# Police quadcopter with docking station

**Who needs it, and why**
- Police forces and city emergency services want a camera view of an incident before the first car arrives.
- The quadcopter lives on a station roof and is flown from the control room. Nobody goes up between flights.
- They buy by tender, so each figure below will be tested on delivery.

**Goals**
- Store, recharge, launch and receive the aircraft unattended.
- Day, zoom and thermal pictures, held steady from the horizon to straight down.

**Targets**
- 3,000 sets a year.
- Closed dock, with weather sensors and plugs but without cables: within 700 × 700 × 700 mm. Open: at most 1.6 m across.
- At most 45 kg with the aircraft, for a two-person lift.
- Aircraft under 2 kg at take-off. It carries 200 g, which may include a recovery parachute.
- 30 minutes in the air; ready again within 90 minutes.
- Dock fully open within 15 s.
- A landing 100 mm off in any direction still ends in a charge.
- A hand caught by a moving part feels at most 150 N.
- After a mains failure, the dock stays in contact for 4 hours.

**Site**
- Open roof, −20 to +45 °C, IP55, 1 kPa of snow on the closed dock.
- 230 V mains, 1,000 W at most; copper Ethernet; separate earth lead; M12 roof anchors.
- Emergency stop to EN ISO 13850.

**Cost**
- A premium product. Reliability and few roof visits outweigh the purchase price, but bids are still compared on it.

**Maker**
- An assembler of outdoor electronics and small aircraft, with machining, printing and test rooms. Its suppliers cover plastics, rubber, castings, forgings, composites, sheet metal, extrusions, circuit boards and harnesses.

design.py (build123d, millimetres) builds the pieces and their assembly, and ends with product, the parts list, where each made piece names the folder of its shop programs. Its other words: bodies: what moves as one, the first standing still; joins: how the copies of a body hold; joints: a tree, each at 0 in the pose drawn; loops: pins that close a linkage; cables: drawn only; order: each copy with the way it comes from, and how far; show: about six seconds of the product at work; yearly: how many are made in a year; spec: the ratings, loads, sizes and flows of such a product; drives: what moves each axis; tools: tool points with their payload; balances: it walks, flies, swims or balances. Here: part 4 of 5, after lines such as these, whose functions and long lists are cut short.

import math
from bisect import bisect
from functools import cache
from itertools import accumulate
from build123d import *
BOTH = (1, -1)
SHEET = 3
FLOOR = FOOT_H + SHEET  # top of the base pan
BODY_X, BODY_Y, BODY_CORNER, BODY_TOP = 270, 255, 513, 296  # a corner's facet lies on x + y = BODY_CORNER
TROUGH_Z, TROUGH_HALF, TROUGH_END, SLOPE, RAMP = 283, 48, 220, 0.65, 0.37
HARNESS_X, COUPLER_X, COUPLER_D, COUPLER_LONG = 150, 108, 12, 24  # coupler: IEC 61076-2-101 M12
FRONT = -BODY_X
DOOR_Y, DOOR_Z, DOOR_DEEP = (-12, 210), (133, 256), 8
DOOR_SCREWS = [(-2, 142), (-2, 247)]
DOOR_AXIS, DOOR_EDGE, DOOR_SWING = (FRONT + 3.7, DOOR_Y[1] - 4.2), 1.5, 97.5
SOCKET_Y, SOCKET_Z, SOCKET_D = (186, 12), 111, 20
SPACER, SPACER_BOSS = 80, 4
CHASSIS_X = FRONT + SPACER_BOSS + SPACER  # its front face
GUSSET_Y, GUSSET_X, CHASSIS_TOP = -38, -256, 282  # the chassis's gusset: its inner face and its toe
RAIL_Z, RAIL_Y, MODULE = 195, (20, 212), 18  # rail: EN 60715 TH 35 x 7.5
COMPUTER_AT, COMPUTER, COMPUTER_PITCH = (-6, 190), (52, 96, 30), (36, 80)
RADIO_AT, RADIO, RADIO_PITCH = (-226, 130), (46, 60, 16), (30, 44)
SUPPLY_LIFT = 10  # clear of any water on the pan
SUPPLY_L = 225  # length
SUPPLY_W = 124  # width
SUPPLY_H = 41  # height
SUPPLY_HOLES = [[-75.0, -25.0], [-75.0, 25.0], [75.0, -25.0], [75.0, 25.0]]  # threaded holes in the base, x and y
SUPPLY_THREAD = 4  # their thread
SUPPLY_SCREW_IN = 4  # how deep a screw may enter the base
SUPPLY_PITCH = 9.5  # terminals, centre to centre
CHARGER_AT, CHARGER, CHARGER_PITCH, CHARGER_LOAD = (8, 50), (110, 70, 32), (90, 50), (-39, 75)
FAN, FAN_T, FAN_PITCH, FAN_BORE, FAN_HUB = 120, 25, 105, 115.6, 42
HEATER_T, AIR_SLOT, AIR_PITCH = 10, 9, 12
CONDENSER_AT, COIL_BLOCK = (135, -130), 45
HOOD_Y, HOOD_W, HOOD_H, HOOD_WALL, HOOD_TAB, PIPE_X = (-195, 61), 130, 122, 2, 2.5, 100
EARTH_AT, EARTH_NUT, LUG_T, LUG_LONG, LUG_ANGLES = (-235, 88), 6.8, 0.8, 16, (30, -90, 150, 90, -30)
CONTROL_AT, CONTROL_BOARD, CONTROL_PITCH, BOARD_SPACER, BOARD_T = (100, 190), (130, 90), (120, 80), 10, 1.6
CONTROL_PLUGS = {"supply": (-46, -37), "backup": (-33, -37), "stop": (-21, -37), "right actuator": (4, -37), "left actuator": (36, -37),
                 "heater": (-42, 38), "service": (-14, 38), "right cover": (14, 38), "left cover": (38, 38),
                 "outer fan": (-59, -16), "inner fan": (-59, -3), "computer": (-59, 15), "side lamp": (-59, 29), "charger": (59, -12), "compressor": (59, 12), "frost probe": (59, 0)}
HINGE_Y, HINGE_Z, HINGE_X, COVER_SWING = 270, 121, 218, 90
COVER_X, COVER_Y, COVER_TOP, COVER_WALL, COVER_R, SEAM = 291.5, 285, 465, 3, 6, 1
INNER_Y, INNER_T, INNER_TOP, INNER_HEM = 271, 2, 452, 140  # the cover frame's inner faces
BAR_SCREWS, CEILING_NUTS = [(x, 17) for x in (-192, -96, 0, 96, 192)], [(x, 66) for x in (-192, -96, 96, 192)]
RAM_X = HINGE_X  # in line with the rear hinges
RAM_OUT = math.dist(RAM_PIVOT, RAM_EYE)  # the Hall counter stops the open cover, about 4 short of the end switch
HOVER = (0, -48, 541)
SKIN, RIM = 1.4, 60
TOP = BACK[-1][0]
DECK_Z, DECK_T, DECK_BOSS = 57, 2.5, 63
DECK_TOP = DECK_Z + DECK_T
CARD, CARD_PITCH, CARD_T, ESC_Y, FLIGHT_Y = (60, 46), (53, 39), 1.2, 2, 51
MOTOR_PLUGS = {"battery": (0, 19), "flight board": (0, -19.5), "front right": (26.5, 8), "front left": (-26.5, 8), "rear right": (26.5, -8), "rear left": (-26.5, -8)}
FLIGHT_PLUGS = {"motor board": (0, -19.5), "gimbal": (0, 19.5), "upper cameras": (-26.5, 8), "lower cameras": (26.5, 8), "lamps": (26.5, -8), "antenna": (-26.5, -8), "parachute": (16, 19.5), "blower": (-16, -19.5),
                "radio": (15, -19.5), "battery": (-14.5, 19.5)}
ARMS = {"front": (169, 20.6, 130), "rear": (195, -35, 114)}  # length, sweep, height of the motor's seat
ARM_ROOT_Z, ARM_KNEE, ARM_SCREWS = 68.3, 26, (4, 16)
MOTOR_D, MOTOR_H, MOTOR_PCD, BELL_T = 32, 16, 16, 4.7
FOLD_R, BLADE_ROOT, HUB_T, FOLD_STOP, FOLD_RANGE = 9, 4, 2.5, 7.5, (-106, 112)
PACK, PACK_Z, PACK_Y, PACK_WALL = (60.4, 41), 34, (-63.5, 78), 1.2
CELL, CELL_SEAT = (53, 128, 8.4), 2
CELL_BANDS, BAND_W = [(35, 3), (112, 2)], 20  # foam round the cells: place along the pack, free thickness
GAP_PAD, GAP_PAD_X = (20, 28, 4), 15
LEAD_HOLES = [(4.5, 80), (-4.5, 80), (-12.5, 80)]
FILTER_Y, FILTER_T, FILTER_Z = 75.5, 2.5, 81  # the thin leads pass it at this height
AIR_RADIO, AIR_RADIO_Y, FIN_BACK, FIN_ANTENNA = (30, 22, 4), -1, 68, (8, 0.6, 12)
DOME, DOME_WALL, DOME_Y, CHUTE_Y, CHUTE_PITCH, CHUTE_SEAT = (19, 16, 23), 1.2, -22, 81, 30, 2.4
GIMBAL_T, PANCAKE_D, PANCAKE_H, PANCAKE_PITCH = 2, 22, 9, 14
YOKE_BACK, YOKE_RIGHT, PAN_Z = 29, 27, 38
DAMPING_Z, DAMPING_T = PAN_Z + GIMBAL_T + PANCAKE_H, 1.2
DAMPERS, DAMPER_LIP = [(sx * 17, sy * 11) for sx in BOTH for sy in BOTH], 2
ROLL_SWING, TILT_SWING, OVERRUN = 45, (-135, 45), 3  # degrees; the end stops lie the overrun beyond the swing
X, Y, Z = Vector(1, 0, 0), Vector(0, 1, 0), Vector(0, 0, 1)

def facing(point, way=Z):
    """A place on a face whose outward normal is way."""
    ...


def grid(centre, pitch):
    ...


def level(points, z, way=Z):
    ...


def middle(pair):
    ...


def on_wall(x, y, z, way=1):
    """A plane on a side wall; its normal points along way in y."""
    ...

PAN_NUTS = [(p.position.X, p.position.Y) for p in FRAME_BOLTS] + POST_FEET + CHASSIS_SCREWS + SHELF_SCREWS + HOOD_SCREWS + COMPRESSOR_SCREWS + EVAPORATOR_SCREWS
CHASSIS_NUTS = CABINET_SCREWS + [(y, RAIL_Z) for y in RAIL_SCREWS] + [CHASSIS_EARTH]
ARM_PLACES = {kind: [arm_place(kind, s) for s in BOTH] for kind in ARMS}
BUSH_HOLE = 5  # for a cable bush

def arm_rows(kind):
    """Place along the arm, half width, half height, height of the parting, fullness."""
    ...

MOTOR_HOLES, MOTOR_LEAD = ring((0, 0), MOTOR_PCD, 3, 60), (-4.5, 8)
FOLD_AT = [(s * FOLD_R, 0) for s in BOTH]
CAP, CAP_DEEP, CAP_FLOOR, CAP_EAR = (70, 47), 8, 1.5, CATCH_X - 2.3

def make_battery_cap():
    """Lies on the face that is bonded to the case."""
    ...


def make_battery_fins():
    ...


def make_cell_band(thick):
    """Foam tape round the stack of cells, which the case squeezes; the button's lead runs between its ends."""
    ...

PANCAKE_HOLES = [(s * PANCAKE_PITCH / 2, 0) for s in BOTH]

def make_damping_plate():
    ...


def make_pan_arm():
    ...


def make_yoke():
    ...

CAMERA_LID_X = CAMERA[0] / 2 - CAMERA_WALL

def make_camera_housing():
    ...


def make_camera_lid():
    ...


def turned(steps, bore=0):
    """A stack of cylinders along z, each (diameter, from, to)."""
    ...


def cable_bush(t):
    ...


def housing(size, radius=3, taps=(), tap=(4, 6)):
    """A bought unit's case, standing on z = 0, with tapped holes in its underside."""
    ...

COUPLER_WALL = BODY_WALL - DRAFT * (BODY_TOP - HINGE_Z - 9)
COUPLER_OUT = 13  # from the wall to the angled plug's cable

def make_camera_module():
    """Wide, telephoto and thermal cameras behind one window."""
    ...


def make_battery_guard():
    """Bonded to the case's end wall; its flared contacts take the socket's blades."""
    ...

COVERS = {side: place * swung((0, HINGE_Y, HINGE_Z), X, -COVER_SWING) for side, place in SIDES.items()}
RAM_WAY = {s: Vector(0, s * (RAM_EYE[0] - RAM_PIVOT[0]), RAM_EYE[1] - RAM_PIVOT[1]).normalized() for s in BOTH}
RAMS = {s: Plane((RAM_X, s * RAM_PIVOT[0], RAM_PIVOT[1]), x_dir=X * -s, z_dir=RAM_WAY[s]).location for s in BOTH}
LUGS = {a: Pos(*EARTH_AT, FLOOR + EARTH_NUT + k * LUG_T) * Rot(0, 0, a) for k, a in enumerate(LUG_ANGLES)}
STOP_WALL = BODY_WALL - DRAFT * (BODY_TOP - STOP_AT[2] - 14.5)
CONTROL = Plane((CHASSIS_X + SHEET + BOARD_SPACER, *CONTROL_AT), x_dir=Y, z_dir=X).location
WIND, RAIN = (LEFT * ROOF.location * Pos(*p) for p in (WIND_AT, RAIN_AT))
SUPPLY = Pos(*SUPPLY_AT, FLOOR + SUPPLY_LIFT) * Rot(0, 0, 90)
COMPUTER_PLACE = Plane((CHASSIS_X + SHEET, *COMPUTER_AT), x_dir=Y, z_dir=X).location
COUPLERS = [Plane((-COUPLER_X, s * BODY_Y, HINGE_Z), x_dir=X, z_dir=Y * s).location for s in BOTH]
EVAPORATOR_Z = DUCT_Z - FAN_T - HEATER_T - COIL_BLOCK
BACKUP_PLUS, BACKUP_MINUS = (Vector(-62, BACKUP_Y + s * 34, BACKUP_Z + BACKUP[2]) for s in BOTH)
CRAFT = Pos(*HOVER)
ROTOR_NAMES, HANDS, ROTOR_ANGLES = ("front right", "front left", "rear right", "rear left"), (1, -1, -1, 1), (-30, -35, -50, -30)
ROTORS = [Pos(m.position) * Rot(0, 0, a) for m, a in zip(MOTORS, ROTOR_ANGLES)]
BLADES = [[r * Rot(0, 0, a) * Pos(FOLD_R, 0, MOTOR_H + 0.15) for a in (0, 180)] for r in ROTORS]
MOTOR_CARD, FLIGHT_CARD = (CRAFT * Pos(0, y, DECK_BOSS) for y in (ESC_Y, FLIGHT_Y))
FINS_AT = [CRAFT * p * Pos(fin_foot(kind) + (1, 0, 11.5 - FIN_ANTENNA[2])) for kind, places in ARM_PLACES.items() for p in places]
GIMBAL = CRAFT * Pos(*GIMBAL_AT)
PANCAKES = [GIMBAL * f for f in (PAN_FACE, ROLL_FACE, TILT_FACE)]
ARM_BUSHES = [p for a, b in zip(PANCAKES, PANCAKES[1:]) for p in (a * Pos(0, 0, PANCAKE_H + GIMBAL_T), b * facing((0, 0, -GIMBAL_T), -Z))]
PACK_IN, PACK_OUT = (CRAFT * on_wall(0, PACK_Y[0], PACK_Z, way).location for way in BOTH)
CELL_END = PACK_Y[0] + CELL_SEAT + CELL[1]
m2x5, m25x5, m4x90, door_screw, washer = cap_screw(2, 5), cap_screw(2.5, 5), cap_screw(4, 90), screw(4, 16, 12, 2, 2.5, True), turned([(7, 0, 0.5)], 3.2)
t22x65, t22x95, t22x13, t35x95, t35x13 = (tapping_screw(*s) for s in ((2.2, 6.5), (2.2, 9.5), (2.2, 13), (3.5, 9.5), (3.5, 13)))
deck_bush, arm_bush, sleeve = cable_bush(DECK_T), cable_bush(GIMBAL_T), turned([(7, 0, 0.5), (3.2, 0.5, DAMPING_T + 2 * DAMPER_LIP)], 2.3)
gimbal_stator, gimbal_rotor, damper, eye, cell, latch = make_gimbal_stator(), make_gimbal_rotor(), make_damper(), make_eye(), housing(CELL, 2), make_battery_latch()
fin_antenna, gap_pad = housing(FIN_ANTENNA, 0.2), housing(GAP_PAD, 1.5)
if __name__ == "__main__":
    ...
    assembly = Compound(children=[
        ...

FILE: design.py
        PACK_OUT * make_battery_cap(),  # Battery cap-1
        PACK_OUT * Pos(0, 0, CAP_FLOOR) * make_battery_fins(),  # Battery fins-1
        PACK_OUT * Pos(0, 0, CAP_FLOOR + 1.5) * housing((13, 18, 5.5), 2),  # Battery button-1
        *[CRAFT * Pos(0, CELL_END - CELL[1] / 2, PACK_Z + k * CELL[2]) * cell for k in range(-2, 2)],  # Cell
        CRAFT * on_wall(0, CELL_END, PACK_Z).location * make_battery_guard(),  # Battery guard-1
        PACK_IN * Pos(0, 0, CELL_BANDS[0][0]) * make_cell_band(CELL_BANDS[0][1]),  # Rear foam band-1
        PACK_IN * Pos(0, 0, CELL_BANDS[1][0]) * make_cell_band(CELL_BANDS[1][1]),  # Front foam band-1
        *[PACK_IN * Pos(s * GAP_PAD_X, 0, -CAP_FLOOR) * gap_pad for s in BOTH],  # Gap pad
        *[CRAFT * Pos(0, 0, PACK_Z) * Rot(0, a, 0) * latch for a in (0, 180)],  # Battery latch
        GIMBAL * make_damping_plate(),  # Damping plate-1
        *[GIMBAL * p * damper for p in level(DAMPERS, DAMPING_Z)],  # Damper
        *[GIMBAL * p * sleeve for p in level(DAMPERS, DAMPING_Z - DAMPER_LIP)],  # Damper sleeve
        *[CRAFT * p * deck_bush for p in level(LEAD_HOLES, DECK_TOP)],  # Deck bush
        GIMBAL * Pos(0, 0, DAMPING_Z + DAMPING_T) * cable_bush(DAMPING_T),  # Plate bush-1
        *[p * arm_bush for p in ARM_BUSHES],  # Cable bush
        *[GIMBAL * p * t22x95 for p in level(DAMPERS, DAMPING_Z - DAMPER_LIP, -Z)],  # Damper screw
        *[p * gimbal_stator for p in PANCAKES],  # Gimbal stator
        *[p * gimbal_rotor for p in PANCAKES],  # Gimbal rotor
        *[p * q * m2x5 for p, t in zip(PANCAKES, (DAMPING_T, GIMBAL_T, GIMBAL_T)) for q in level(PANCAKE_HOLES, -t, -Z) + level(PANCAKE_HOLES, PANCAKE_H + GIMBAL_T)],  # Gimbal screw
        GIMBAL * make_pan_arm(),  # Pan arm-1
        GIMBAL * make_yoke(),  # Yoke-1
        GIMBAL * make_camera_housing(),  # Camera housing-1
        GIMBAL * make_camera_lid(),  # Camera lid-1
        GIMBAL * make_camera_module(),  # Camera module-1
        GIMBAL * facing((YOKE_RIGHT - 0.6, 0, 0), X) * turned([(7, 0, 3)], 4.7),  # Tilt bearing outer-1
        GIMBAL * facing((YOKE_RIGHT - 0.6, 0, 0), X) * turned([(4.3, 0, 3)], 3),  # Tilt bearing inner-1
        GIMBAL * facing((CAMERA_LID_X - 2, 0, 0), X) * turned([(3, 0, 8)]),  # Tilt pin-1
    ])


# ======== The product


def each(name, first, last=None):
    """Copies 1 to first, or first to last."""
    return [f"{name}-{k}" for k in (range(first, last + 1) if last else range(1, first + 1))]


def share(name, count, k):
    """The k-th lot of count copies."""
    return each(name, count * k + 1, count * (k + 1))


def made(name, material, finish, **more):
    return {name: {"folder": name.lower().replace(" ", "_"), "material": material, "finish": finish, **more}}


def unit(name, what, material, finish, grams, **more):
    return {name: {"bought": what, "material": material, "finish": finish, "grams": grams, **more}}


def standard(what, *names, finish="stainless steel"):
    return {name: {"bought": what, "finish": finish} for name in names}


def tapped(points, d, z0, z1, male=False):
    pitch = {2: 0.4, 2.5: 0.45, 3: 0.5, 4: 0.7, 12: 1}.get(d, 1.5)
    return [{"male": male, "d": d, "pitch": pitch, "from": [x, y, z0], "to": [x, y, z1]} for x, y in points]


def at(place, *point):
    return [round(v, 3) for v in (place * Pos(*point)).position]


def way(place, *direction):
    return [round(b - a, 4) for a, b in zip(place.position, (place * Pos(*direction)).position)]


def put(copies, side=(0, 0, 1), travel=30, **more):
    return {"put": [copies] if isinstance(copies, str) else copies, "from": list(side), "travel": travel, **more}


def first(copy):
    return {"put": [copy]}


def group(name, *steps):
    return {"group": name, "steps": list(steps)}


UP, DOWN, FORE, AFT, PORT, STARBOARD = (0, 0, 1), (0, 0, -1), (-1, 0, 0), (1, 0, 0), (0, 1, 0), (0, -1, 0)
ALLOY, CAST = "aluminium 5052-H32", "aluminium A380"
LIGHT, SLATE, DARK, GREY, BLACK, WHITE = "#b9bac4 plastic", "#565c6b plastic", "#25272e plastic", "#7c8397 plastic", "#17181c plastic", "#eef2fb plastic"
RAM, MOTOR, PANCAKE = "electric linear actuator 24 V, 1000 N, 3 A, 20 mm/s, stroke 140, self-locking to 2500 N, with Hall counter and end switches", "brushless outrunner motor 2607, 520 KV, 14.8 V, 8 A peak", "brushless gimbal motor 22 x 9, hollow shaft, with magnetic encoder, 5 V 1 A"
STOP_BUTTON, GAUGE, CHUTE = "emergency stop button 22 mm, 40 mm head, twist release, 2 NC, with yellow guard", "three-cup wind gauge with camera and lamp, 10 to 30 V", "parachute recovery unit for 2 kg aircraft, 9 to 26 V"
MAINS_INLET, NETWORK_INLET = (f"sealed panel socket with latching plug, IP67, 20 mm, {kind}" for kind in ("3 poles 250 V 16 A, one key", "RJ45, two keys"))
COUPLER, MAINS_UNIT = "M12 panel socket with nut and angled screw plug, 17 poles, shielded, IP67", "enclosed power supply 24 V 600 W, 25 A, 225 x 124 x 41"
ORIGIN = [(0, 0)]
PLAIN_BUSH = ("flanged plain bush 8 x 10 x 7.5, flange 15, plastic", "filled pa6 with solid lubricant", "dark grey plastic", 0.45)
CABLE_BUSH = f"insulating cable bush, flanged, {BUSH_HOLE} x"
BONDING_NUT, BONDING_THREAD = ("bonding nut M3 on a base of 20", "stainless steel", "stainless steel", 3.2), tapped(ORIGIN, 3, 0, 3.6)

# Adapter, motor, gimbal, clevis, hinge and compressor screws are set with threadlocker; the supply's take 3 of the 4 mm that it allows.
PIECES = {
    **made("Base pan", ALLOY, "dark grey paint"), **made("Foot", "mild steel S235", "black paint"), **made("Foot mat", "rubber EPDM", "black rubber"),
    **made("Side frame", ALLOY, "black paint"), **made("Left post", ALLOY, "aluminium"), **made("Right post", ALLOY, "aluminium"), **made("Chassis", ALLOY, "black paint"), **made("Battery strap", ALLOY, "black paint"),
    **made("Battery shelf", ALLOY, "aluminium"), **made("Air baffle", ALLOY, "black paint"), **made("Drip tray", "PP", BLACK), **made("Slot well", "ASA", BLACK), **made("Slot shutter", "rubber EPDM", "black rubber"),
    **made("Air duct", "PP", BLACK), **made("Condenser hood", "PP", BLACK), **made("Body shell", "ASA", LIGHT), **made("Pad", "ASA", SLATE), **made("Pad cap", "rubber EPDM", "black rubber"),
    **made("Cabinet frame", CAST, "#b0b6c4 paint"), **made("Door", CAST, "#b0b6c4 paint"), **made("Rating plate", ALLOY, "black paint"), **made("Hatch", ALLOY, "#b9bac4 paint"), **made("Slot plate", ALLOY, "black paint"),
    **made("Corner marker", "PET", WHITE), **made("Side marker", "PET", WHITE), **made("Centre marker", "PET", WHITE), **made("Heading marker", "PET", WHITE),
    **made("Control board", "FR4", "green"), **made("Service board", "FR4", "green"), **made("Motor board", "FR4", "black"), **made("Flight board", "FR4", "black"),
    **made("Hinge base", CAST, "black paint"), **made("Hinge leaf", CAST, "black paint"), **made("Clevis", CAST, "black paint"), **made("Pin", "stainless steel 304", "stainless steel"),
    **made("Left cover", "ASA", LIGHT), **made("Right cover", "ASA", LIGHT), **made("Left liner", "ASA", DARK), **made("Right liner", "ASA", DARK), **made("Cover frame", ALLOY, "black paint"), **made("Hinge arm", "aluminium 6061-T6", "aluminium"),
    **made("Insulation", "foam", "dark grey foam"), **made("Lamp lens", "PC", "#6d7078 plastic"), **made("Bumper", "acetal (POM)", SLATE), **made("Seam lip", "rubber EPDM", "black rubber"),
    **made("Sweeper", "acetal (POM)", LIGHT), **made("Cheek plate", ALLOY, "aluminium"), **made("Roof bar", "aluminium 6061-T6", "aluminium"), **made("Air filter", "foam", "black foam"),
    **made("Lower shell", "PC-ABS", GREY), **made("Upper shell", "PC-ABS", GREY), **made("Deck", CAST, "black paint"), **made("Dome", "PC-ABS", GREY), **made("Vent", "PC-ABS", DARK), **made("Heat sink", "aluminium 6063-T6", "black anodised"),
    **made("Front arm", "PA6-GF30", GREY), **made("Front arm cover", "PA6-GF30", GREY), **made("Rear arm", "PA6-GF30", GREY), **made("Rear arm cover", "PA6-GF30", GREY),
    **made("Adapter", "PA6-GF30", BLACK), **made("Left blade", "PA6-GF30", "#454a57 plastic"), **made("Right blade", "PA6-GF30", "#454a57 plastic"),
    **made("Battery case", "PC-ABS V0", GREY), **made("Battery cap", "PC-ABS V0", GREY), **made("Battery fins", CAST, "black paint"), **made("Battery seal", "silicone", "#f26a1b rubber"), **made("Battery latch", "PC-ABS", DARK),
    **made("Damping plate", ALLOY, "black anodised"), **made("Damper", "silicone", "black rubber"), **made("Pan arm", ALLOY, "black anodised"), **made("Yoke", ALLOY, "black anodised"),
    **made("Camera housing", "PC-ABS", DARK), **made("Camera lid", "PC-ABS", DARK),
    **standard("ISO7380 M6x12", "Foot screw"), **standard("ISO7380 M5x12", "Hinge base screw", "Clevis screw"), **standard("ISO7380 M5x10", "Hinge arm screw"), **standard("ISO7380 M5x16", "Hinge leaf screw"), **standard("ISO7380 M5x20", "Clevis bolt"),
    **standard("ISO7380 M4x8", "Frame screw", "Post screw", "Charger screw", "Trough screw", "Tie screw", "Baffle screw", "Strap screw", "Module screw"),
    **standard("ISO7380 M4x16", "Supply screw"), **standard("ISO7380 M4x6", "Rail screw", "Bonding screw"), **standard("ISO7380 M4x12", "Cabinet screw", "Pad screw"),
    **standard("ISO7380 M4x20", "Compressor screw"), **standard("ISO7380 M4x35", "Condenser screw"), **standard("ISO4762 M4x90", "Duct screw"), **standard("ISO7380 M3x6", "Control board screw"),
    **standard("ISO7380 M3x8", "Service board screw", "Parachute screw"), **standard("ISO7380 M3x8", "Ceiling screw", finish="black stainless steel"), **standard("ISO7380 M3x6", "Cheek screw", finish="black stainless steel"),
    **standard("ISO7380 M3x10", "Gauge screw", "Sensor screw"), **standard("ISO10642 M3x12", "Bumper screw", "Sweeper screw"),
    **standard("ISO7380 M3x12", "Adapter screw"), **standard("ISO7089 M3", "Adapter washer"), **standard("ISO4762 M2.5x5", "Motor screw"), **standard("ISO4762 M2x5", "Gimbal screw"), **standard("ISO4017 M8x25", "Earth screw"),
    **standard("TAPPING 2.2x6.5", "Plate screw", "Card screw"), **standard("TAPPING 2.2x9.5", "Damper screw"), **standard("TAPPING 2.2x13", "Shell screw", "Arm screw"),
    **standard("TAPPING 3.5x9.5", "Cover frame screw"), **standard("TAPPING 3.5x13", "Liner screw"),
    **standard("CLINCH M6", "Foot nut"), **standard("CLINCH M5", "Frame nut"), **standard("CLINCH M4", "Pan nut", "Tab nut", "Post nut", "Chassis nut", "Tie nut", "Baffle nut", "Shelf nut"), **standard("CLINCH M3", "Board nut", "Ceiling nut", "Cheek nut"),
    **standard("ISO4032 M8", "Earth nut"), **standard("ISO4035 M8", "Earth lock nut"), **standard("ISO4032 M5", "Clevis nut"), **standard("DIN6799 7", "Circlip"),
    **standard("ISO2338 3x16", "Door pin"), **standard("ISO2338 3x8", "Tilt pin"), **standard("BEARING 683", "Tilt bearing outer", "Tilt bearing inner"),
    **unit("Standoff", "hexagon standoff M4 x 80, male and female, stud 8", "stainless steel", "stainless steel", 25, threads=tapped(ORIGIN, 4, 0, -8, True) + tapped(ORIGIN, 4, SPACER, SPACER - 11)),
    **unit("Cabinet standoff", "hexagon standoff M4 x 80, male and female, stud 5", "stainless steel", "stainless steel", 25, threads=tapped(ORIGIN, 4, 0, -5, True) + tapped(ORIGIN, 4, SPACER, SPACER - 11)),
    **unit("Board standoff", "hexagon standoff M3 x 10, male and female", "stainless steel", "stainless steel", 2, threads=tapped(ORIGIN, 3, 0, -5, True) + tapped(ORIGIN, 3, BOARD_SPACER, BOARD_SPACER - 7)),
    **unit("Door screw", "flat-head panel screw M4 x 16, head 12, for a 2.5 mm key", "stainless steel", "stainless steel", 2.7, threads=tapped(ORIGIN, 4, 0, -16, True)),
    **unit("Hinge bush", *PLAIN_BUSH), **unit("Actuator bush", *PLAIN_BUSH),
    **unit("Gauge nut", *BONDING_NUT, threads=BONDING_THREAD), **unit("Bumper nut", *BONDING_NUT, threads=BONDING_THREAD), **unit("Sensor nut", *BONDING_NUT, threads=BONDING_THREAD),
    **unit("Edge strip", "edge protection strip for 3 mm sheet, from the roll", "rubber EPDM", "black rubber", 6),
    **unit("Deck bush", f"{CABLE_BUSH} {DECK_T}", "pa6", BLACK, 0.04), **unit("Plate bush", f"{CABLE_BUSH} {DAMPING_T}", "pa6", BLACK, 0.03), **unit("Cable bush", f"{CABLE_BUSH} {GIMBAL_T}", "pa6", BLACK, 0.04),
    **unit("Damper sleeve", "flanged spacer for a 2.2 screw, 5.2 long", "aluminium", "aluminium", 0.1),
    **unit("Door seal", "self-adhesive foam tape 4 x 4, from the roll", "EPDM foam", "black foam", 1.5), **unit("Cabinet seal", "self-adhesive foam tape 3 x 2, from the roll", "EPDM foam", "black foam", 0.8),
    **unit("Seam seal", "self-adhesive foam tape 5 x 3, from the roll", "EPDM foam", "black foam", 1.7), **unit("Roof tape", "double-sided foam tape 25 x 2.4, from the roll", "EPDM foam", "black foam", 5),
    **unit("Pad seal", "self-adhesive foam tape 3 x 2, from the roll", "EPDM foam", "black foam", 1.8), **unit("Hatch seal", "self-adhesive foam tape 3 x 3, from the roll", "EPDM foam", "black foam", 0.7),
    **unit("Rear foam band", "self-adhesive foam tape 20 x 3, from the roll", "EPDM foam", "black foam", 1.5), **unit("Front foam band", "self-adhesive foam tape 20 x 2, from the roll", "EPDM foam", "black foam", 1),
    **unit("Gap pad", "thermal gap pad 20 x 28 x 4, 3 W/m K", "silicone", "grey rubber", 6),
    **unit("Harness socket", COUPLER, "brass", "nickel", 16, threads=tapped(ORIGIN, COUPLER_D, -COUPLER_WALL, 9, True)), **unit("Harness nut", COUPLER, "brass", "nickel", 3, threads=tapped(ORIGIN, COUPLER_D, 0, 3)), **unit("Harness plug", COUPLER, "pa6", BLACK, 8, threads=tapped(ORIGIN, COUPLER_D, 3.5, 10)),
    **unit("Earth lug", "ring terminal M8", "copper", "tin", 1), **unit("Supply spacer", "spacer 4.3 x 8 x 10", "aluminium", "aluminium", 1),
    **unit("Battery fuse", "blade fuse 15 A 32 V in a push-on holder", "pa6", BLACK, 5),

    **unit("Dock computer", "fanless computer 9 to 36 V 10 W, with isolated gigabit Ethernet, five USB host ports, a USB device port and two serial ports", "aluminium", "black anodised", 220, threads=tapped(grid((0, 0), COMPUTER_PITCH), 4, 0, 7)),
    **unit("Dock radio", "video and control link radio 2.4 and 5.8 GHz, 40 Mbit/s, ground unit, USB, 5 V 4 W", "aluminium", "black anodised", 70, threads=tapped(grid((0, 0), RADIO_PITCH), 4, 0, 7)),
    **unit("Dock antenna", "self-adhesive dipole antenna 2.4 and 5.8 GHz with coaxial lead", "FR4", BLACK, 2),
    **unit("Heater", "PTC air heater 24 V 200 W, 120 x 120 x 10, with solid-state switch, thermostat and thermal fuse", "aluminium", "aluminium", 180),
    **unit("Frost probe", "NTC temperature probe 10 k", "aluminium", "aluminium", 1), **unit("Side lamp", "LED panel lamp 8 mm, white, IP67, 10 to 30 V 1 W", "pc", WHITE, 2),
    **unit("Backup battery", "sealed lead-acid battery 12 V 12 Ah, 151 x 98 x 95", "lead in ABS", BLACK, 3800),
    **unit("Power supply", MAINS_UNIT, "aluminium", "aluminium", 980, threads=tapped(SUPPLY_HOLES, SUPPLY_THREAD, 0, SUPPLY_SCREW_IN)), **unit("Terminal cover", MAINS_UNIT, "pc", "clear", 2.6),
    **unit("Charger", "inductive charging module 24 V in, 28 V 200 W out, with 12 V backup charger whose 10 A load output cuts off at 10.5 V", "aluminium", "black anodised", 420, threads=tapped(grid((0, 0), CHARGER_PITCH), 4, 0, 7)),
    **unit("Compressor", "rotary compressor with drive, 24 V 250 W, R134a, on rubber mounts", "steel", "black paint", 1900),
    **unit("Condenser", "finned condenser 120 x 120 x 45", "copper tube in aluminium fins", "aluminium", 620, threads=tapped(grid((0, 0), (FAN_PITCH, FAN_PITCH)), 4, 0, 9)),
    **unit("Evaporator", "finned evaporator 120 x 120 x 45", "copper tube in aluminium fins", "aluminium", 620),
    **unit("Fan", "axial fan 120 x 120 x 25, 24 V 11 W, 228 m3/h, 360 Pa, IP68", "pbt, glass-filled", BLACK, 280),
    **unit("DIN rail", "mounting rail EN 60715 TH 35 x 7.5", "steel", "zinc steel", 70),
    **unit("Surge protector", "mains surge protector 275 V 20 kA, 2 modules, for DIN rail", "pa6", "light grey plastic", 220),
    **unit("Breaker", "backup circuit breaker 230 V 16 A, 1 module, for DIN rail", "pa6", "light grey plastic", 110),
    **unit("Mains switch", "two-pole circuit breaker 230 V 10 A with 30 mA residual-current trip, 2 modules, for DIN rail", "pa6", "light grey plastic", 220),
    **unit("Battery switch", "dc circuit breaker 60 V 16 A, 1 module, for DIN rail", "pa6", "light grey plastic", 110),
    **unit("Network protector", "Ethernet surge protector, 1 module, for DIN rail", "aluminium", "light grey paint", 90),
    **unit("Mains socket", MAINS_INLET, "pa6", BLACK, 25, threads=tapped(ORIGIN, SOCKET_D, 0, -20, True)), **unit("Network socket", NETWORK_INLET, "pa6", BLACK, 25, threads=tapped(ORIGIN, SOCKET_D, 0, -20, True)),
    **unit("Socket nut", "panel nut M20 x 1.5", "pa6", BLACK, 3, threads=tapped(ORIGIN, SOCKET_D, 0, 5)), **unit("Mains plug", MAINS_INLET, "pa6", BLACK, 40), **unit("Network plug", NETWORK_INLET, "pa6", BLACK, 35), **unit("Dust cap", "dust cap with strap for a 20 mm panel socket", "rubber", "black rubber", 3),
    **unit("Stop guard", STOP_BUTTON, "pa6", "#d9b43c plastic", 15), **unit("Stop button body", STOP_BUTTON, "pa6", BLACK, 14, threads=tapped(ORIGIN, 22, 0, -14, True)), **unit("Stop button head", STOP_BUTTON, "pa6", "#b8303c plastic", 14),
    **unit("Stop button nut", STOP_BUTTON, "pa6", "grey plastic", 4, threads=tapped(ORIGIN, 22, -STOP_WALL, -STOP_WALL - 6)), **unit("Stop button contacts", STOP_BUTTON, "pa6", "grey plastic", 28),
    **unit("Charging coil", "transmitting coil 200 W, litz wire on ferrite", "copper", "copper", 130), **unit("Reference antenna", "satellite reference receiver with antenna, 5 V", "pc", WHITE, 120),
    **unit("Actuator", RAM, "aluminium and steel", "dark grey paint", 720), **unit("Actuator rod", RAM, "stainless steel", "stainless steel", 280),
    **unit("Status lamp", "LED lamp module, four colours, 10 to 30 V 1 W", "FR4", WHITE, 1),
    **unit("Wind gauge mast", GAUGE, "pc", LIGHT, 160), **unit("Wind gauge cups", GAUGE, "pc", DARK, 14), **unit("Rain gauge", "impact rain gauge, 10 to 30 V", "pc", LIGHT, 140),
    **unit("Modem", "cellular modem in its box, USB, 5 V 3 W", "pc", SLATE, 90), **unit("Cover camera", "camera with lamp, USB, 5 V 2 W", "pc", BLACK, 25),
    **unit("Arm lamp", "LED navigation lamp, 5 V 0.3 W", "pc", "#ff4a55 plastic", 0.3),
    **unit("Motor stator", MOTOR, "copper on silicon steel", "black anodised", 29, threads=tapped(MOTOR_HOLES, 2.5, 0, 3.4)), **unit("Motor bell", MOTOR, "aluminium and steel", "black anodised", 19, threads=tapped(FOLD_AT, 3, MOTOR_H, MOTOR_H - BELL_T)),
    **unit("Vision processor", "vision processor module 5 V 6 W, 20 x 20", "FR4", "black plastic", 5), **unit("Blower", "blower 25 x 25 x 7, 5 V 0.8 W", "pbt", BLACK, 5),
    **unit("Sink fan", "axial fan 25 x 25 x 6, 5 V 0.5 W, 4 m3/h", "pbt", BLACK, 5), **unit("Beacon", "LED beacon, white, 5 V 0.3 W", "pc", WHITE, 0.3),
    **unit("Air radio", "video and control link radio 2.4 and 5.8 GHz, 40 Mbit/s, air unit, 7 to 26 V 3 W", "FR4", "aluminium", 7), **unit("Arm antenna", "printed antenna 2.4 and 5.8 GHz with coaxial lead", "FR4", BLACK, 0.2),
    **unit("Receiving coil", "receiving coil with rectifier and CC/CV charger, 16.8 V 10 A, SMBus, litz wire on ferrite", "copper", "copper", 42), **unit("Battery socket", "blade battery connector 17 V 40 A, with three signal blades", "pa6", BLACK, 6),
    **unit("Vision camera", "fisheye camera module 3.3 V", "glass", BLACK, 2), **unit("Satellite antenna", "satellite receiver with helical antenna and three-axis compass, 3.3 V", "pc", BLACK, 14),
    **unit("Parachute", CHUTE, "pa6", BLACK, 122, threads=tapped([(s * CHUTE_PITCH / 2, 0) for s in BOTH], 3, 0, 7)), **unit("Parachute cap", CHUTE, "pa6", "#d8c81e plastic", 13),
    **unit("Battery button", "push button with charge lamps", "pc", "#3b3e46 plastic", 1), **unit("Cell", "lithium-ion pouch cell 3.7 V 7.8 Ah, 8.4 x 53 x 128", "lithium-ion", "aluminium", 114),
    **unit("Battery guard", "4S BMS: protection and balancing board 40 A with thermistor, SMBus gauge and blade contacts", "FR4", BLACK, 16),
    **unit("Gimbal stator", PANCAKE, "aluminium and copper", "black anodised", 7, threads=tapped(PANCAKE_HOLES, 2, 0, 4.4)), **unit("Gimbal rotor", PANCAKE, "aluminium and steel", "#8a8fa0 anodised", 6, threads=tapped(PANCAKE_HOLES, 2, PANCAKE_H, PANCAKE_H - 4.2)),
    **unit("Camera module", "wide, telephoto and thermal camera module, 5 V 4 W", "magnesium and glass", BLACK, 62),
}

SIDE_NAMES = {1: "left", -1: "right"}
BLADE_NAMES = [each("Left blade", 1, 2), each("Right blade", 1, 2), each("Right blade", 3, 4), each("Left blade", 3, 4)]
ARM_NAMES = [(f"{kind} arm-{k}", f"{kind} arm cover-{k}") for kind in ("Front", "Rear") for k in (1, 2)]
COVER_LOTS = {"Cover frame": 1, "Insulation": 1, "Lamp lens": 2, "Status lamp": 2, "Hinge arm": 2, "Hinge arm screw": 4, "Ceiling nut": 4, "Cover frame screw": 3, "Liner screw": 4, "Ceiling screw": 9,
              "Hinge leaf": 2, "Hinge bush": 4, "Hinge leaf screw": 4, "Bumper": 2, "Bumper screw": 8, "Bumper nut": 8,
              "Roof bar": 1, "Roof tape": 1, "Cheek plate": 2, "Cheek nut": 8, "Cheek screw": 4, "Sweeper": 2, "Sweeper screw": 4}
COVER_ONLY = {1: ["Left cover-1", "Left liner-1", "Wind gauge mast-1", "Rain gauge-1", *each("Gauge screw", 10), *each("Gauge nut", 10), *each("Side marker", 2), "Centre marker-1", "Heading marker-1"],
              -1: ["Right cover-1", "Right liner-1", "Seam lip-1", "Seam seal-1", "Modem-1", "Cover camera-1", *each("Sensor screw", 6), *each("Sensor nut", 6)]}
AIRFRAME = {"Lower shell": 1, "Upper shell": 1, "Deck": 1, "Shell screw": 6, "Front arm": 2, "Front arm cover": 2, "Rear arm": 2, "Rear arm cover": 2, "Arm screw": 8, "Arm lamp": 4, "Motor stator": 4, "Motor screw": 12,
            "Motor board": 1, "Flight board": 1, "Card screw": 8, "Vision processor": 1, "Heat sink": 1, "Blower": 1, "Vent": 1, "Receiving coil": 1, "Battery socket": 1, "Vision camera": 6, "Dome": 1, "Satellite antenna": 1,
            "Parachute": 1, "Parachute cap": 1, "Parachute screw": 2, "Battery case": 1, "Battery seal": 1, "Battery cap": 1, "Battery fins": 1, "Battery button": 1, "Cell": 4, "Battery guard": 1, "Battery latch": 2,
            "Damping plate": 1, "Damper": 4, "Damper sleeve": 4, "Damper screw": 4, "Deck bush": 3, "Plate bush": 1, "Gimbal stator": 1, "Gimbal screw": 2,
            "Sink fan": 1, "Air filter": 1, "Air radio": 1, "Arm antenna": 4, "Beacon": 1, "Rear foam band": 1, "Front foam band": 1, "Gap pad": 2}

BODIES, JOINTS, LOOPS, DRIVES, JOINS = {"dock": ["Base pan-1"]}, [], [], [], []
for k, (side, name) in enumerate(SIDE_NAMES.items()):
    liner, shell = f"{name.title()} liner-1", f"{name.title()} cover-1"
    BODIES[f"{name} cover"] = [*COVER_ONLY[side], *(c for piece, count in COVER_LOTS.items() for c in share(piece, count, k)), f"Clevis-{k + 3}", *share("Clevis screw", 2, k), f"Pin-{k + 7}", f"Circlip-{k + 7}"]
    BODIES[f"{name} actuator"], BODIES[f"{name} rod"] = [f"Actuator-{k + 1}", f"Slot shutter-{k + 1}", *share("Actuator bush", 2, 2 * k)], [f"Actuator rod-{k + 1}", *share("Actuator bush", 2, 2 * k + 1)]
    JOINTS += [{"name": f"{name} cover", "type": "hinge", "on": "dock", "moves": f"{name} cover", "at": [0, side * HINGE_Y, HINGE_Z], "axis": [side, 0, 0], "range": [0, COVER_SWING]},
               {"name": f"{name} actuator", "type": "hinge", "on": "dock", "moves": f"{name} actuator", "at": at(RAMS[side]), "axis": [side, 0, 0]},
               {"name": f"{name} rod", "type": "slide", "on": f"{name} actuator", "moves": f"{name} rod", "at": at(RAMS[side]), "axis": list(RAM_WAY[side]), "holds_by": [f"Actuator-{k + 1}", f"Actuator rod-{k + 1}"]}]
    LOOPS += [{"between": [f"{name} rod", f"{name} cover"], "at": at(RAMS[side], 0, 0, RAM_OUT), "axis": [1, 0, 0]}]
    # The controller sets the bridge's current limit by the Hall count: 450 N on the open cover's lever of 53, 24 N m, and 150 N on the lever of 88 near shut, 13 N m,
    # which is at most 130 N on a hand by the pad's rim. When the measured current reaches the limit the cover backs off. The brake is the self-locking screw
    DRIVES += [{"joint": f"{name} cover", "by": [f"Actuator-{k + 1}", f"Actuator rod-{k + 1}"], "rated": 20, "peak": 24, "speed": 12, "brake": True}]
    JOINS += [[c, f"Cover frame-{k + 1}", "press"] for c in share("Ceiling nut", 4, k)] + [[c, f"Side frame-{k + 1}", "press"] for c in share("Frame nut", 4, k) + share("Tab nut", 3, k)]
    JOINS += [[c, f"{piece}-{k + 1}", "press"] for j, piece in enumerate(("Actuator", "Actuator rod")) for c in share("Actuator bush", 2, 2 * k + j)]
    JOINS += [[c, liner, "glue"] for c in share("Bumper nut", 8, k)] + [[f"Post nut-{k + 1}", f"{name.title()} post-1", "press"], [f"Edge strip-{k + 1}", "Chassis-1", "snap"]]
    JOINS += [[c, shell, "glue"] for c in share("Lamp lens", 2, k)] + [[f"Insulation-{k + 1}", liner, "glue"], [f"Slot shutter-{k + 1}", f"Actuator-{k + 1}", "glue"]]
    JOINS += [[f"Roof tape-{k + 1}", c, "glue"] for c in (f"Roof bar-{k + 1}", shell)] + [[c, f"Cheek plate-{j + 1}", "press"] for j in (2 * k, 2 * k + 1) for c in share("Cheek nut", 4, j)]
for k in range(4):
    rotor, (arm, arm_cover) = f"{ROTOR_NAMES[k]} rotor", ARM_NAMES[k]
    BODIES[rotor] = [f"Motor bell-{k + 1}", f"Adapter-{k + 1}", *share("Adapter washer", 2, k), *share("Adapter screw", 2, k)]
    JOINTS += [{"name": rotor, "type": "hinge", "on": "aircraft", "moves": rotor, "at": at(ROTORS[k]), "axis": [0, 0, 1]}]
    DRIVES += [{"joint": rotor, "by": [f"Motor stator-{k + 1}", f"Motor bell-{k + 1}"], "rated": 0.08, "peak": 0.14, "speed": 42000}]
    for letter, copy, place in zip("ab", BLADE_NAMES[k], BLADES[k]):
        BODIES[f"{ROTOR_NAMES[k]} blade {letter}"] = [copy]
        JOINTS += [{"name": f"{ROTOR_NAMES[k]} blade {letter}", "type": "hinge", "on": rotor, "moves": f"{ROTOR_NAMES[k]} blade {letter}", "at": at(place), "axis": [0, 0, HANDS[k]], "range": list(FOLD_RANGE), "holds_by": "load"}]
    JOINS += [[arm_cover, arm, "glue"], [f"Arm lamp-{k + 1}", arm_cover, "glue"], [f"Foot mat-{k + 1}", f"Foot-{k + 1}", "glue"], [f"Corner marker-{k + 1}", "Pad-1", "glue"], [f"Status lamp-{k + 1}", f"Lamp lens-{k + 1}", "glue"],
              [f"Cell-{k + 1}", "Battery cap-1", "glue"], [f"Damper-{k + 1}", "Damping plate-1", "snap"], [f"Arm antenna-{k + 1}", arm, "glue"]]
    JOINS += [[c, f"Foot-{k + 1}", "press"] for c in share("Foot nut", 2, k)] + [[c, f"Hinge leaf-{k + 1}", "press"] for c in share("Hinge bush", 2, k)]
JOINS += [[f"Circlip-{k}", f"Pin-{k}", "snap"] for k in range(1, 9)] + [[c, "Pad-1", "press"] for c in each("Pad cap", 6)] + [[c, "Cabinet frame-1", "press"] for c in each("Door pin", 2)]
JOINS += [[c, "Base pan-1", "press"] for c in each("Pan nut", len(PAN_NUTS))] + [[c, "Chassis-1", "press"] for c in each("Chassis nut", len(CHASSIS_NUTS)) + each("Board nut", 4) + each("Tie nut", 2)]
JOINS += [[c, "Left cover-1", "glue"] for c in each("Gauge nut", 10)] + [[c, "Right liner-1", "glue"] for c in each("Sensor nut", 6)] + [["Seam seal-1", "Right cover-1", "glue"], ["Door seal-1", "Door-1", "glue"], ["Cabinet seal-1", "Cabinet frame-1", "glue"]]
JOINS += [[c, f"{piece}-1", "glue"] for c, piece in zip((*each("Deck bush", 3), "Plate bush-1", *each("Cable bush", 4)), ("Deck", "Deck", "Deck", "Damping plate", "Pan arm", "Pan arm", "Yoke", "Yoke"))]
RAIL_DEVICES = ["Surge protector-1", "Breaker-1", "Mains switch-1", "Battery switch-1", "Network protector-1"]
JOINS += [[c, "DIN rail-1", "snap"] for c in RAIL_DEVICES] + [[c, "Left liner-1", "glue"] for c in COVER_ONLY[1][-4:]]
JOINS += [[c, "Upper shell-1", "glue"] for c in (*each("Vision camera", 4), "Dome-1", "Satellite antenna-1", "Air radio-1", "Beacon-1")] + [[c, "Lower shell-1", "glue"] for c in (*each("Vision camera", 5, 6), "Receiving coil-1", "Battery socket-1")]
JOINS += [[c, "Battery cap-1", "glue"] for c in ("Battery case-1", "Battery fins-1", *each("Battery latch", 2))] + [[c, "Lower shell-1", "snap"] for c in each("Battery latch", 2)]
JOINS += [j for k, name in enumerate(("Mains", "Network"), 1) for j in ([f"{name} plug-1", f"{name} socket-1", "snap"], [f"Dust cap-{k}", f"{name} socket-1", "press"])]
JOINS += [[c, "Body shell-1", "glue"] for c in ("Pad seal-1", "Hatch seal-1", "Side lamp-1", *each("Slot well", 2))] + [[c, "Pad-1", "glue"] for c in each("Dock antenna", 2)] + [[c, "Air baffle-1", "press"] for c in each("Baffle nut", 2)]
JOINS += [["Shelf nut-1", "Battery shelf-1", "press"], ["Battery fuse-1", "Backup battery-1", "press"], ["Frost probe-1", "Evaporator-1", "glue"], ["Sink fan-1", "Heat sink-1", "glue"], ["Air filter-1", "Deck-1", "glue"]]
JOINS += [[f"Cell-{k + 1}", f"Cell-{k}", "glue"] for k in (1, 2, 3)] + [[c, "Cell-1", "glue"] for c in ("Rear foam band-1", "Front foam band-1")] + [[c, "Battery fins-1", "glue"] for c in each("Gap pad", 2)]
JOINS += [["Battery guard-1", "Battery case-1", "glue"], ["Charging coil-1", "Pad-1", "glue"], ["Reference antenna-1", "Pad-1", "glue"], ["Seam lip-1", "Right liner-1", "glue"], ["Vision processor-1", "Flight board-1", "solder"], ["Heat sink-1", "Vision processor-1", "glue"],
          ["Blower-1", "Deck-1", "glue"], ["Vent-1", "Deck-1", "glue"], ["Battery button-1", "Battery fins-1", "glue"], ["Battery guard-1", "Cell-2", "glue"], ["Battery seal-1", "Battery case-1", "press"],
          ["Camera module-1", "Camera lid-1", "glue"], ["Camera lid-1", "Camera housing-1", "glue"], ["Tilt pin-1", "Camera lid-1", "glue"], ["Tilt bearing inner-1", "Tilt pin-1", "press"], ["Tilt bearing outer-1", "Yoke-1", "glue"]]
BODIES.update({"wind cups": ["Wind gauge cups-1"], "aircraft": [c for piece, count in AIRFRAME.items() for c in each(piece, count)],
               "pan arm": ["Gimbal rotor-1", "Pan arm-1", "Gimbal stator-2", *each("Gimbal screw", 3, 6), *each("Cable bush", 2)],
               "yoke": ["Gimbal rotor-2", "Yoke-1", "Gimbal stator-3", *each("Gimbal screw", 7, 10), *each("Cable bush", 3, 4), "Tilt bearing outer-1"],
               "camera": ["Gimbal rotor-3", "Camera housing-1", "Camera lid-1", "Camera module-1", *each("Gimbal screw", 11, 12), "Tilt bearing inner-1", "Tilt pin-1"]})
BODIES["door"] = ["Door-1", "Door seal-1"]
DOOR_LOCKS = {name: 25 * 360 for name in ("lower door screw", "upper door screw")}
JOINTS += [{"name": "door", "type": "hinge", "on": "dock", "moves": "door", "at": [*DOOR_AXIS, middle(DOOR_Z)], "axis": [0, 0, -1], "range": [0, DOOR_SWING], "after": DOOR_LOCKS}]
for k, ((name, turns), (y, z)) in enumerate(zip(DOOR_LOCKS.items(), DOOR_SCREWS), 1):
    BODIES[name] = [f"Door screw-{k}"]
    JOINTS += [{"name": name, "type": "screw", "on": "dock", "moves": name, "at": [FRONT, y, z], "axis": [-1, 0, 0], "pitch": 0.7, "range": [0, turns], "comes_out": True}]
DESCENT = Vector(HOVER) - Vector(0, 0, TROUGH_Z)
JOINTS = [{"name": "flight", "type": "slide", "on": "dock", "moves": "aircraft", "at": list(HOVER), "axis": list(DESCENT.normalized()), "range": [-DESCENT.length, 150], "lifts_off": True, "holds_by": "load"}, *JOINTS,
          {"name": "wind cups", "type": "hinge", "on": "left cover", "moves": "wind cups", "at": at(WIND), "axis": way(WIND, 0, 0, 1), "holds_by": "load"},
          {"name": "pan", "type": "hinge", "on": "aircraft", "moves": "pan arm", "at": at(GIMBAL), "axis": [0, 0, 1], "range": [-27, 27]},
          {"name": "roll", "type": "hinge", "on": "pan arm", "moves": "yoke", "at": at(GIMBAL), "axis": [0, 1, 0], "range": [-ROLL_SWING, ROLL_SWING]},
          {"name": "tilt", "type": "hinge", "on": "yoke", "moves": "camera", "at": at(GIMBAL), "axis": [1, 0, 0], "range": list(TILT_SWING)}]
DRIVES += [{"joint": name, "by": [f"Gimbal stator-{k}", f"Gimbal rotor-{k}"], "rated": 0.02, "peak": 0.04, "speed": 100} for k, name in enumerate(("pan", "roll", "tilt"), 1)]


def cover_steps(k, side):
    """A cover is built aside, lying open: its room looks up and toward the dock."""
    name, c, inward = SIDE_NAMES[side].title(), COVERS[side], (0, -side, 0)
    lot = lambda piece: share(piece, COVER_LOTS[piece], k)
    steps = [first(f"{name} cover-1"), put(lot("Lamp lens"), DOWN), put(lot("Status lamp"))]
    fittings = [put(each("Sensor nut", 6), (0, side, 0), 10), put(["Modem-1", "Cover camera-1"], inward), put(each("Sensor screw", 6), inward, 10), put("Seam lip-1")]
    if side > 0:
        fittings = [put(COVER_ONLY[1][-4:], inward, 10)]
        out = way(WIND, 0, 0, 1)
        steps += [put(each("Gauge nut", 10), [-v for v in out], 10), put(["Wind gauge mast-1", "Rain gauge-1"], out), put(each("Gauge screw", 10), out, 130), put("Wind gauge cups-1", out)]
    for j, out in enumerate(((side, 0, 0), (-side, 0, 0)), 2 * k):
        back = [-v for v in out]
        fittings += [group(f"cheek {j + 1}", first(f"Cheek plate-{j + 1}"), put(share("Cheek nut", 4, j), out, 5)), put(f"@cheek {j + 1}", (0.3 * out[0], side, 0), 150),
                     put([*share("Cheek screw", 2, j), f"Sweeper-{j + 1}"], back, 15), put(share("Sweeper screw", 2, j), back, 15)]
    fittings += [put(lot("Roof bar"), (0, side, 0)), put(lot("Ceiling screw")[:len(BAR_SCREWS)], inward, 15), put(lot("Roof tape"), (0, side, 0))]
    steps += [group(f"{name} frame", first(f"Cover frame-{k + 1}"), put(lot("Ceiling nut"), (0, side, 0), 5), put(lot("Hinge arm"), DOWN), put(lot("Hinge arm screw"))), put(f"@{name} frame", UP, 300), put(lot("Cover frame screw")),
              group(f"{name} lining", first(f"{name} liner-1"), put(lot("Bumper nut"), DOWN), put(lot("Bumper")), put(lot("Bumper screw")), put(lot("Insulation"), DOWN, 100), *fittings), put(f"@{name} lining", (0, -side * 0.7071, 0.7071), 450), put(lot("Liner screw")), put(lot("Ceiling screw")[len(BAR_SCREWS):], inward, 15)]
    if side < 0:
        steps += [put("Seam seal-1")]
    for j, leaf_ in enumerate(lot("Hinge leaf")):
        bushes = share("Hinge bush", 2, 2 * k + j)
        steps += [group(f"{name} hinge {j + 1}", first(leaf_), put(bushes[0], (side, 0, 0), 10), put(bushes[1], (-side, 0, 0), 10)), put(f"@{name} hinge {j + 1}")]
    return steps + [put(lot("Hinge leaf screw")), put(f"Clevis-{k + 3}"), put(share("Clevis screw", 2, k))]


def actuator_steps(k, side):
    """The rod is threaded through its slot steeply, then the tail is lowered into its clevis."""
    name, lift, bushes = f"{SIDE_NAMES[side]} actuator", 20, share("Actuator bush", 4, k)
    steep = -RAM_WAY[side].rotate(Axis.X, -side * lift)
    return [group(name, {"put": [f"Actuator-{k + 1}", f"Actuator rod-{k + 1}"]}, put(bushes[::2], (-side, 0, 0), 10), put(bushes[1::2], (side, 0, 0), 10)),
            {"put": [f"@{name}"], "turn": {"at": [RAM_X, side * BODY_Y, HINGE_Z], "axis": [side, 0, 0], "angle": -lift}, "path": [list(steep * 265), [0, 0, 120]]}]


def arm_steps(k):
    arm, arm_cover = ARM_NAMES[k]
    return group(f"arm {k + 1}", first(arm), put([f"Motor stator-{k + 1}", f"Motor bell-{k + 1}"]), put([*share("Motor screw", 3, k), f"Arm antenna-{k + 1}"], DOWN, 25),
                 group(f"arm cover {k + 1}", first(arm_cover), put(f"Arm lamp-{k + 1}", DOWN, 10)), put(f"@arm cover {k + 1}", DOWN))


AIRCRAFT_STEPS = [
    first("Lower shell-1"), put(["Receiving coil-1", "Battery socket-1"], UP, 60), put(each("Vision camera", 5, 6), DOWN, 10),
    group("deck", first("Deck-1"), put(each("Deck bush", 3)), *(s for k in range(4) for s in (arm_steps(k), put(f"@arm {k + 1}"))), put(each("Arm screw", 8), DOWN, 15),
          put(["Motor board-1", "Flight board-1", "Blower-1", "Vent-1"]), put(each("Card screw", 8)), put("Vision processor-1"), put("Heat sink-1"), put(["Sink fan-1", "Air filter-1"])), put("@deck"),
    group("hood", first("Upper shell-1"), put("Air radio-1", DOWN), put([*each("Vision camera", 2), "Beacon-1"]), put(each("Vision camera", 3, 4), PORT, 10), put("Satellite antenna-1"), put("Dome-1"), put("Parachute-1"), put("Parachute cap-1"), put(each("Parachute screw", 2), DOWN),
          group("pan motor", first("Damping plate-1"), put([*each("Damper", 4), "Plate bush-1"], UP, 8), put(each("Damper sleeve", 4), DOWN, 8), put(["Gimbal stator-1", "Gimbal rotor-1"], DOWN), put(each("Gimbal screw", 1, 2))), put("@pan motor", DOWN), put(each("Damper screw", 4), DOWN),
          group("roll motor", first("Pan arm-1"), put("Cable bush-1", DOWN, 5), put("Cable bush-2", STARBOARD, 5), put(["Gimbal stator-2", "Gimbal rotor-2"], PORT), put(each("Gimbal screw", 5, 6), STARBOARD)), put("@roll motor", DOWN, 50), put(each("Gimbal screw", 3, 4), DOWN, 10),
          group("yoke", first("Yoke-1"), put("Cable bush-3", PORT, 5), put("Cable bush-4", FORE, 5)), put("@yoke", PORT, 80), put(each("Gimbal screw", 7, 8), PORT, 10),
          group("camera", first("Camera housing-1"), put(["Gimbal stator-3", "Gimbal rotor-3"], FORE), put(each("Gimbal screw", 11, 12), AFT, 50), put("Camera module-1", AFT, 50), put("Camera lid-1", AFT)), put("@camera", PORT, 60),
          put(each("Gimbal screw", 9, 10), FORE, 10),
          # The pin is pressed into its bearing on the bench, the inner ring on an anvil; the two then slide into lid and yoke, and are bonded there.
          group("tilt pivot", {"put": ["Tilt bearing outer-1", "Tilt bearing inner-1"]}, put("Tilt pin-1", FORE, 15)), put("@tilt pivot", AFT, 15)), put("@hood", UP, 70), put(each("Shell screw", 6), DOWN, 60),
    put([c for pair in BLADE_NAMES for c in pair]), put(each("Adapter", 4)), put(each("Adapter washer", 8)), put(each("Adapter screw", 8))]
BATTERY_STEPS = [first("Battery cap-1"), *(put(c, PORT) for c in each("Cell", 4)), put("Battery guard-1", PORT), put("Rear foam band-1", PORT, 130), put("Front foam band-1", PORT, 60), put("Battery case-1", PORT, 150), put("Battery seal-1", PORT, 150),
                 put(each("Gap pad", 2), STARBOARD), put("Battery fins-1", STARBOARD), put("Battery button-1", STARBOARD), put(each("Battery latch", 2), STARBOARD)]

ORDER = [
    first("Base pan-1"), put([*each("Pan nut", len(PAN_NUTS)), "Earth screw-1"], DOWN), put(["Earth nut-1", "Drip tray-1", *each("Supply spacer", 4)]), *(put(c) for c in each("Earth lug", len(LUGS))), put(["Earth lock nut-1", *each("Standoff", 4)]),
    put(["Power supply-1", "Terminal cover-1"]), put(["Charger-1", "Fan-1"]), put([*each("Supply screw", 4), *each("Charger screw", 4)], DOWN), put("Condenser-1"), put(each("Condenser screw", 4), DOWN, 40),
    *(s for k in range(4) for s in (group(f"foot {k + 1}", first(f"Foot-{k + 1}"), put(share("Foot nut", 2, k), DOWN, 10), put(f"Foot mat-{k + 1}", DOWN)), put(f"@foot {k + 1}", DOWN))), put(each("Foot screw", 8)),
    group("baffle", first("Air baffle-1"), put(each("Baffle nut", 2), DOWN, 10)), put("@baffle", DOWN), put(each("Baffle screw", 2)),
    *(s for k, out in enumerate((PORT, STARBOARD)) for s in (group(f"side {k + 1}", first(f"Side frame-{k + 1}"), put(share("Tab nut", 3, k), DOWN, 10), put(share("Frame nut", 4, k), [-v for v in out], 10)), put(f"@side {k + 1}", out, 40))),
    put("Condenser hood-1", UP, 260), put([*each("Frame screw", 8), *each("Frame screw", 21, 22)], UP, 250),
    group("posts", first("Left post-1"), put("Post nut-1", STARBOARD), group("right post", first("Right post-1"), put("Post nut-2", PORT)), put("@right post", STARBOARD),
          put("Clevis-1", PORT), put("Clevis-2", STARBOARD), put(each("Clevis bolt", 2), PORT), put(each("Clevis nut", 2), STARBOARD)),
    put("@posts", AFT, 80), put(each("Frame screw", 9, 12), UP, 280), put("Post screw-1", PORT), put("Post screw-2", STARBOARD),
    group("chassis", first("Chassis-1"), put([*each("Chassis nut", len(CHASSIS_NUTS)), *each("Edge strip", 2)], AFT, 10), put(each("Board nut", 4), FORE, 10), put(each("Tie nut", 2), STARBOARD, 10), put("Bonding screw-1", FORE),
          put("Dock computer-1", AFT), put(each("Module screw", 4), FORE)),
    put("@chassis", UP, 260), put(each("Frame screw", 13, 16), UP, 250), put(each("Tie screw", 2), PORT), put("Dock radio-1", STARBOARD), put(each("Module screw", 5, 8), PORT),
    put(each("Board standoff", 4), AFT), put("Control board-1", AFT), put(each("Control board screw", 4), AFT), put("DIN rail-1", FORE), put(each("Rail screw", 2), FORE), *(put(c, FORE, 80) for c in RAIL_DEVICES),
    group("shelf", first("Battery shelf-1"), put("Shelf nut-1", DOWN, 10)), put("@shelf", STARBOARD, 30), put("Compressor-1", UP, 260), put([*each("Frame screw", 17, 20), *each("Compressor screw", 3)]),
    put(each("Cabinet standoff", 4), FORE), put("Evaporator-1", UP, 160), put("Frost probe-1", PORT), put("Heater-1", UP, 120), put("Fan-2", UP, 120), put("Air duct-1", UP, 100), put(each("Duct screw", 4), UP, 90),
    put("Body shell-1", UP, 270), put("Pad seal-1"), put(["Hatch seal-1", "Side lamp-1"], PORT),
    *(put(f"Harness {part}-{k}", (0, side * out, 0)) for k, side in enumerate(BOTH, 1) for part, out in (("socket", -1), ("nut", 1))),
    group("backup", first("Backup battery-1"), put(["Battery strap-1", "Battery fuse-1"], UP, 100)), put("@backup", PORT, 170), put("Strap screw-1"),
    group("cabinet", first("Cabinet frame-1"), put("Bonding screw-2", AFT), put("Cabinet seal-1", AFT, 50), group("door", first("Door-1"), put("Door seal-1", AFT)), put("@door", FORE), put("Door pin-1", DOWN, 20), put("Door pin-2", UP, 20), put(each("Door screw", 2), FORE), put("Service board-1", AFT), put(each("Service board screw", 2), AFT),
          put(["Mains socket-1", "Network socket-1"], FORE), put(each("Socket nut", 2), AFT), put(each("Dust cap", 2), FORE)), put("@cabinet", FORE, 60), put(each("Cabinet screw", 4), FORE),
    put("Stop guard-1", FORE), put("Stop button body-1", FORE, 50), put("Stop button head-1", FORE), put("Stop button nut-1", AFT), put("Stop button contacts-1", AFT),
    put("Rating plate-1", FORE), put(each("Plate screw", 4), FORE), put(["Hatch-1", *each("Hinge base", 2)], PORT), put([*each("Plate screw", 5, 8), *each("Hinge base screw", 4)], PORT),
    put(each("Hinge base", 3, 4), STARBOARD), put(each("Hinge base screw", 5, 8), STARBOARD),
    *(s for k, side in enumerate(BOTH) for s in (*actuator_steps(k, side), put(f"Pin-{k + 5}", FORE, 40), put(f"Circlip-{k + 5}"), put(f"Slot shutter-{k + 1}", (0, -0.4 * side, 1), 120),
                                                     put(f"Slot well-{k + 1}", RAM_WAY[side], 190), put(f"Slot plate-{k + 1}", RAM_WAY[side], 160), put(share("Plate screw", 4, k + 2), (0, side, 0)))),
    group("pad", first("Pad-1"), put(["Charging coil-1", "Reference antenna-1", *each("Dock antenna", 2)], DOWN), put(each("Corner marker", 4))), put("@pad", UP, 80), put([*each("Pad screw", 4), *each("Trough screw", 2)]), put(each("Pad cap", 6)),
    *(s for k, side in enumerate(BOTH) for s in (group(f"{SIDE_NAMES[side]} cover", *cover_steps(k, side)), {"put": [f"@{SIDE_NAMES[side]} cover"], "path": [[0, 0, -8], [0, side * 160, 0]]})),
    *({"put": [f"Pin-{k}"], "path": [[x, 0, 0], [0, 0, 320]]} for k, x in ((1, -100), (2, 100), (3, -100), (4, 100), (7, -40), (8, -40))), put([*each("Circlip", 4), *each("Circlip", 7, 8)], UP, 15),
    *({"put": [f"Harness plug-{k}"], "path": [[0, 8 * side, 0], [0, 0, 250]]} for k, side in enumerate(BOTH, 1)),
    put(["Mains plug-1", "Network plug-1"], FORE), group("aircraft", *AIRCRAFT_STEPS), put("@aircraft", UP, 100), group("battery", *BATTERY_STEPS), put("@battery", STARBOARD, 160)]


def cable(d, finish, *stretches):
    """A run through corner points, its bends rounded; each stretch is a body and its points."""
    corners = [(body, Vector(p)) for body, *points in stretches for p in points]
    legs = [b - a for (_, a), (_, b) in zip(corners, corners[1:])]
    through = [(*corners[0], legs[0])]
    for (body, p), a, b in zip(corners[1:], legs, legs[1:]):
        reach = min(max(4 * d * math.tan(math.radians(a.get_angle(b) / 2)), d), 0.48 * a.length, 0.48 * b.length)
        through += [(body, p - a.normalized() * reach, a), (body, p + b.normalized() * reach, b)]
    through += [(*corners[-1], legs[-1])]
    return {"d": d, "finish": finish, "through": [[body, [round(v, 2) for v in p], [round(v, 3) for v in heading.normalized()]] for body, p, heading in through]}


def within(place, *points):
    return [at(place, *p) for p in points]


def control(plug, lift=35, pole=0):
    """Out of a plug of the control board, or out of its plus (1) or minus (-1) pin."""
    x, y = CONTROL_PLUGS[plug]
    return within(CONTROL, (x - 2 * pole, y, BOARD_T), (x - 2 * pole, y, lift))


def motor_card(plug, lift=8):
    return within(MOTOR_CARD, (*MOTOR_PLUGS[plug], CARD_T), (*MOTOR_PLUGS[plug], lift))


def flight_card(plug, lift=8, pole=0):
    x, y = FLIGHT_PLUGS[plug]
    return within(FLIGHT_CARD, (x, y + pole / 2, CARD_T), (x, y + pole / 2, lift))


def supply_terminal(k, lift=45):
    """Out of the k-th terminal of the power supply: live, neutral, earth, three minus, three plus."""
    y = -SUPPLY_W / 2 + 3 + (k + 0.5) * SUPPLY_PITCH
    return within(SUPPLY, (SUPPLY_L / 2 - 2, y, SUPPLY_H - 12), (SUPPLY_L / 2 + 22, y, SUPPLY_H - 12), (SUPPLY_L / 2 + 22, y, SUPPLY_H - SUPPLY_LIFT + lift))


def stud(angle):
    """Out of a lug on the earth screw."""
    return within(LUGS[angle], (LUG_LONG, 0, LUG_T / 2), (LUG_LONG + 8, 0, LUG_T / 2))


def computer(u, v, lift=22):
    """Out of a socket in the dock computer's lid."""
    return within(COMPUTER_PLACE, (u, v, COMPUTER[2]), (u, v, COMPUTER[2] + lift))


def radio(u, lift):
    """Upward out of a socket of the dock radio."""
    return [(RADIO_AT[0] + u, GUSSET_Y - SHEET - RADIO[2] / 2, RADIO_AT[1] + RADIO[1] / 2 + rise) for rise in (0, lift)]


def through_hood(x, z):
    """From the condenser's end, down, and out through the hood's notch."""
    face = CONDENSER_AT[1] + FAN / 2
    return [(x, face, z), (x, face + 30, z), (x, face + 30, FLOOR + 5), (x, HOOD_Y[1] + 24, FLOOR + 5)]


def terminal(y, end, lift=26):
    """Out of the upper (1) or lower (-1) terminal of a device on the rail."""
    return [(CHASSIS_X - 27, y, RAIL_Z + end * 41), (CHASSIS_X - 27, y, RAIL_Z + end * (41 + lift))]


def coupler(k, z):
    """Down from the height z, into the back of a cover's harness socket."""
    behind = at(COUPLERS[k], 0, 0, -40)
    return [(*behind[:2], z), behind, at(COUPLERS[k], 0, 0, -14)]


def harness(k, side):
    """From its plug along the hinge line, then up between the cover and its frame, and into the room behind the liner."""
    x, gap = side * HARNESS_X, middle((INNER_Y + INNER_T, COVER_Y - COVER_WALL))
    start = at(COUPLERS[k], COUPLER_LONG, 0, COUPLER_OUT)
    return ("dock", start), (f"{SIDE_NAMES[side]} cover", *within(COVERS[side], (x, gap, HINGE_Z), (x, gap, 372), (x, 225, 372), (x, 225, 420)))


def cover_lead(side, d, *points):
    return cable(d, SHEATH, (f"{SIDE_NAMES[side]} cover", *within(COVERS[side], (side * HARNESS_X, 225, 420), *points)))


def along_arm(k, y, *end):
    """Past the screw bosses and up the hollow arm."""
    kind = list(ARMS)[k // 2]
    rows = arm_rows(kind)
    return within(CRAFT * ARM_PLACES[kind][k % 2], (-7, y, ARM_ROOT_Z + 1), (ARM_KNEE, y, ARM_ROOT_Z + 1), (rows[3][0] - 8, y / 3, rows[3][3] - 3), *[(ARMS[kind][0] + a, b, ARMS[kind][2] + c) for a, b, c in end])


def through_filter(x):
    """Forward through the air filter's slit."""
    return within(CRAFT, (x, FILTER_Y - 5, FILTER_Z), (x, FILTER_Y + 4, FILTER_Z))


def coaxial(k, side):
    """From the air radio up an arm, above the other leads, to the antenna in its fin."""
    kind, radio_z = list(ARMS)[k // 2], TOP - SKIN - AIR_RADIO[2] / 2
    start = within(CRAFT, *[(side * x, AIR_RADIO_Y + (5 if k < 2 else -5), radio_z) for x in (AIR_RADIO[0] / 2, 17.5)])
    ahead = [at(CRAFT, side * 17.5, FILTER_Y - 8, FILTER_Z), *through_filter(side * 5)] if k < 2 else [at(CRAFT, side * 12, -22, 78)]
    arm = within(CRAFT * ARM_PLACES[kind][k % 2], (-7, side * 4, ARM_ROOT_Z + 3.5), (ARM_KNEE, side * 4, ARM_ROOT_Z + 3.5))
    return [*start, *ahead, *arm, *within(FINS_AT[k], (0, 0, -7), (0, 0, 0))]

SHEATH, RED, BLUE, EARTH, COPPER = "black rubber", "red plastic", "blue plastic", "green plastic", "copper"
PLUG_END, SOCKET_END = FRONT - 67, FRONT + 20
FUSED_PLUS, MINUS_TAB = tuple(BACKUP_PLUS + (16, 0, 9)), tuple(BACKUP_MINUS + (0, 0, 5))
HEATER_Z = EVAPORATOR_Z + COIL_BLOCK + HEATER_T / 2
POLES = ((RED, 1), (SHEATH, -1))
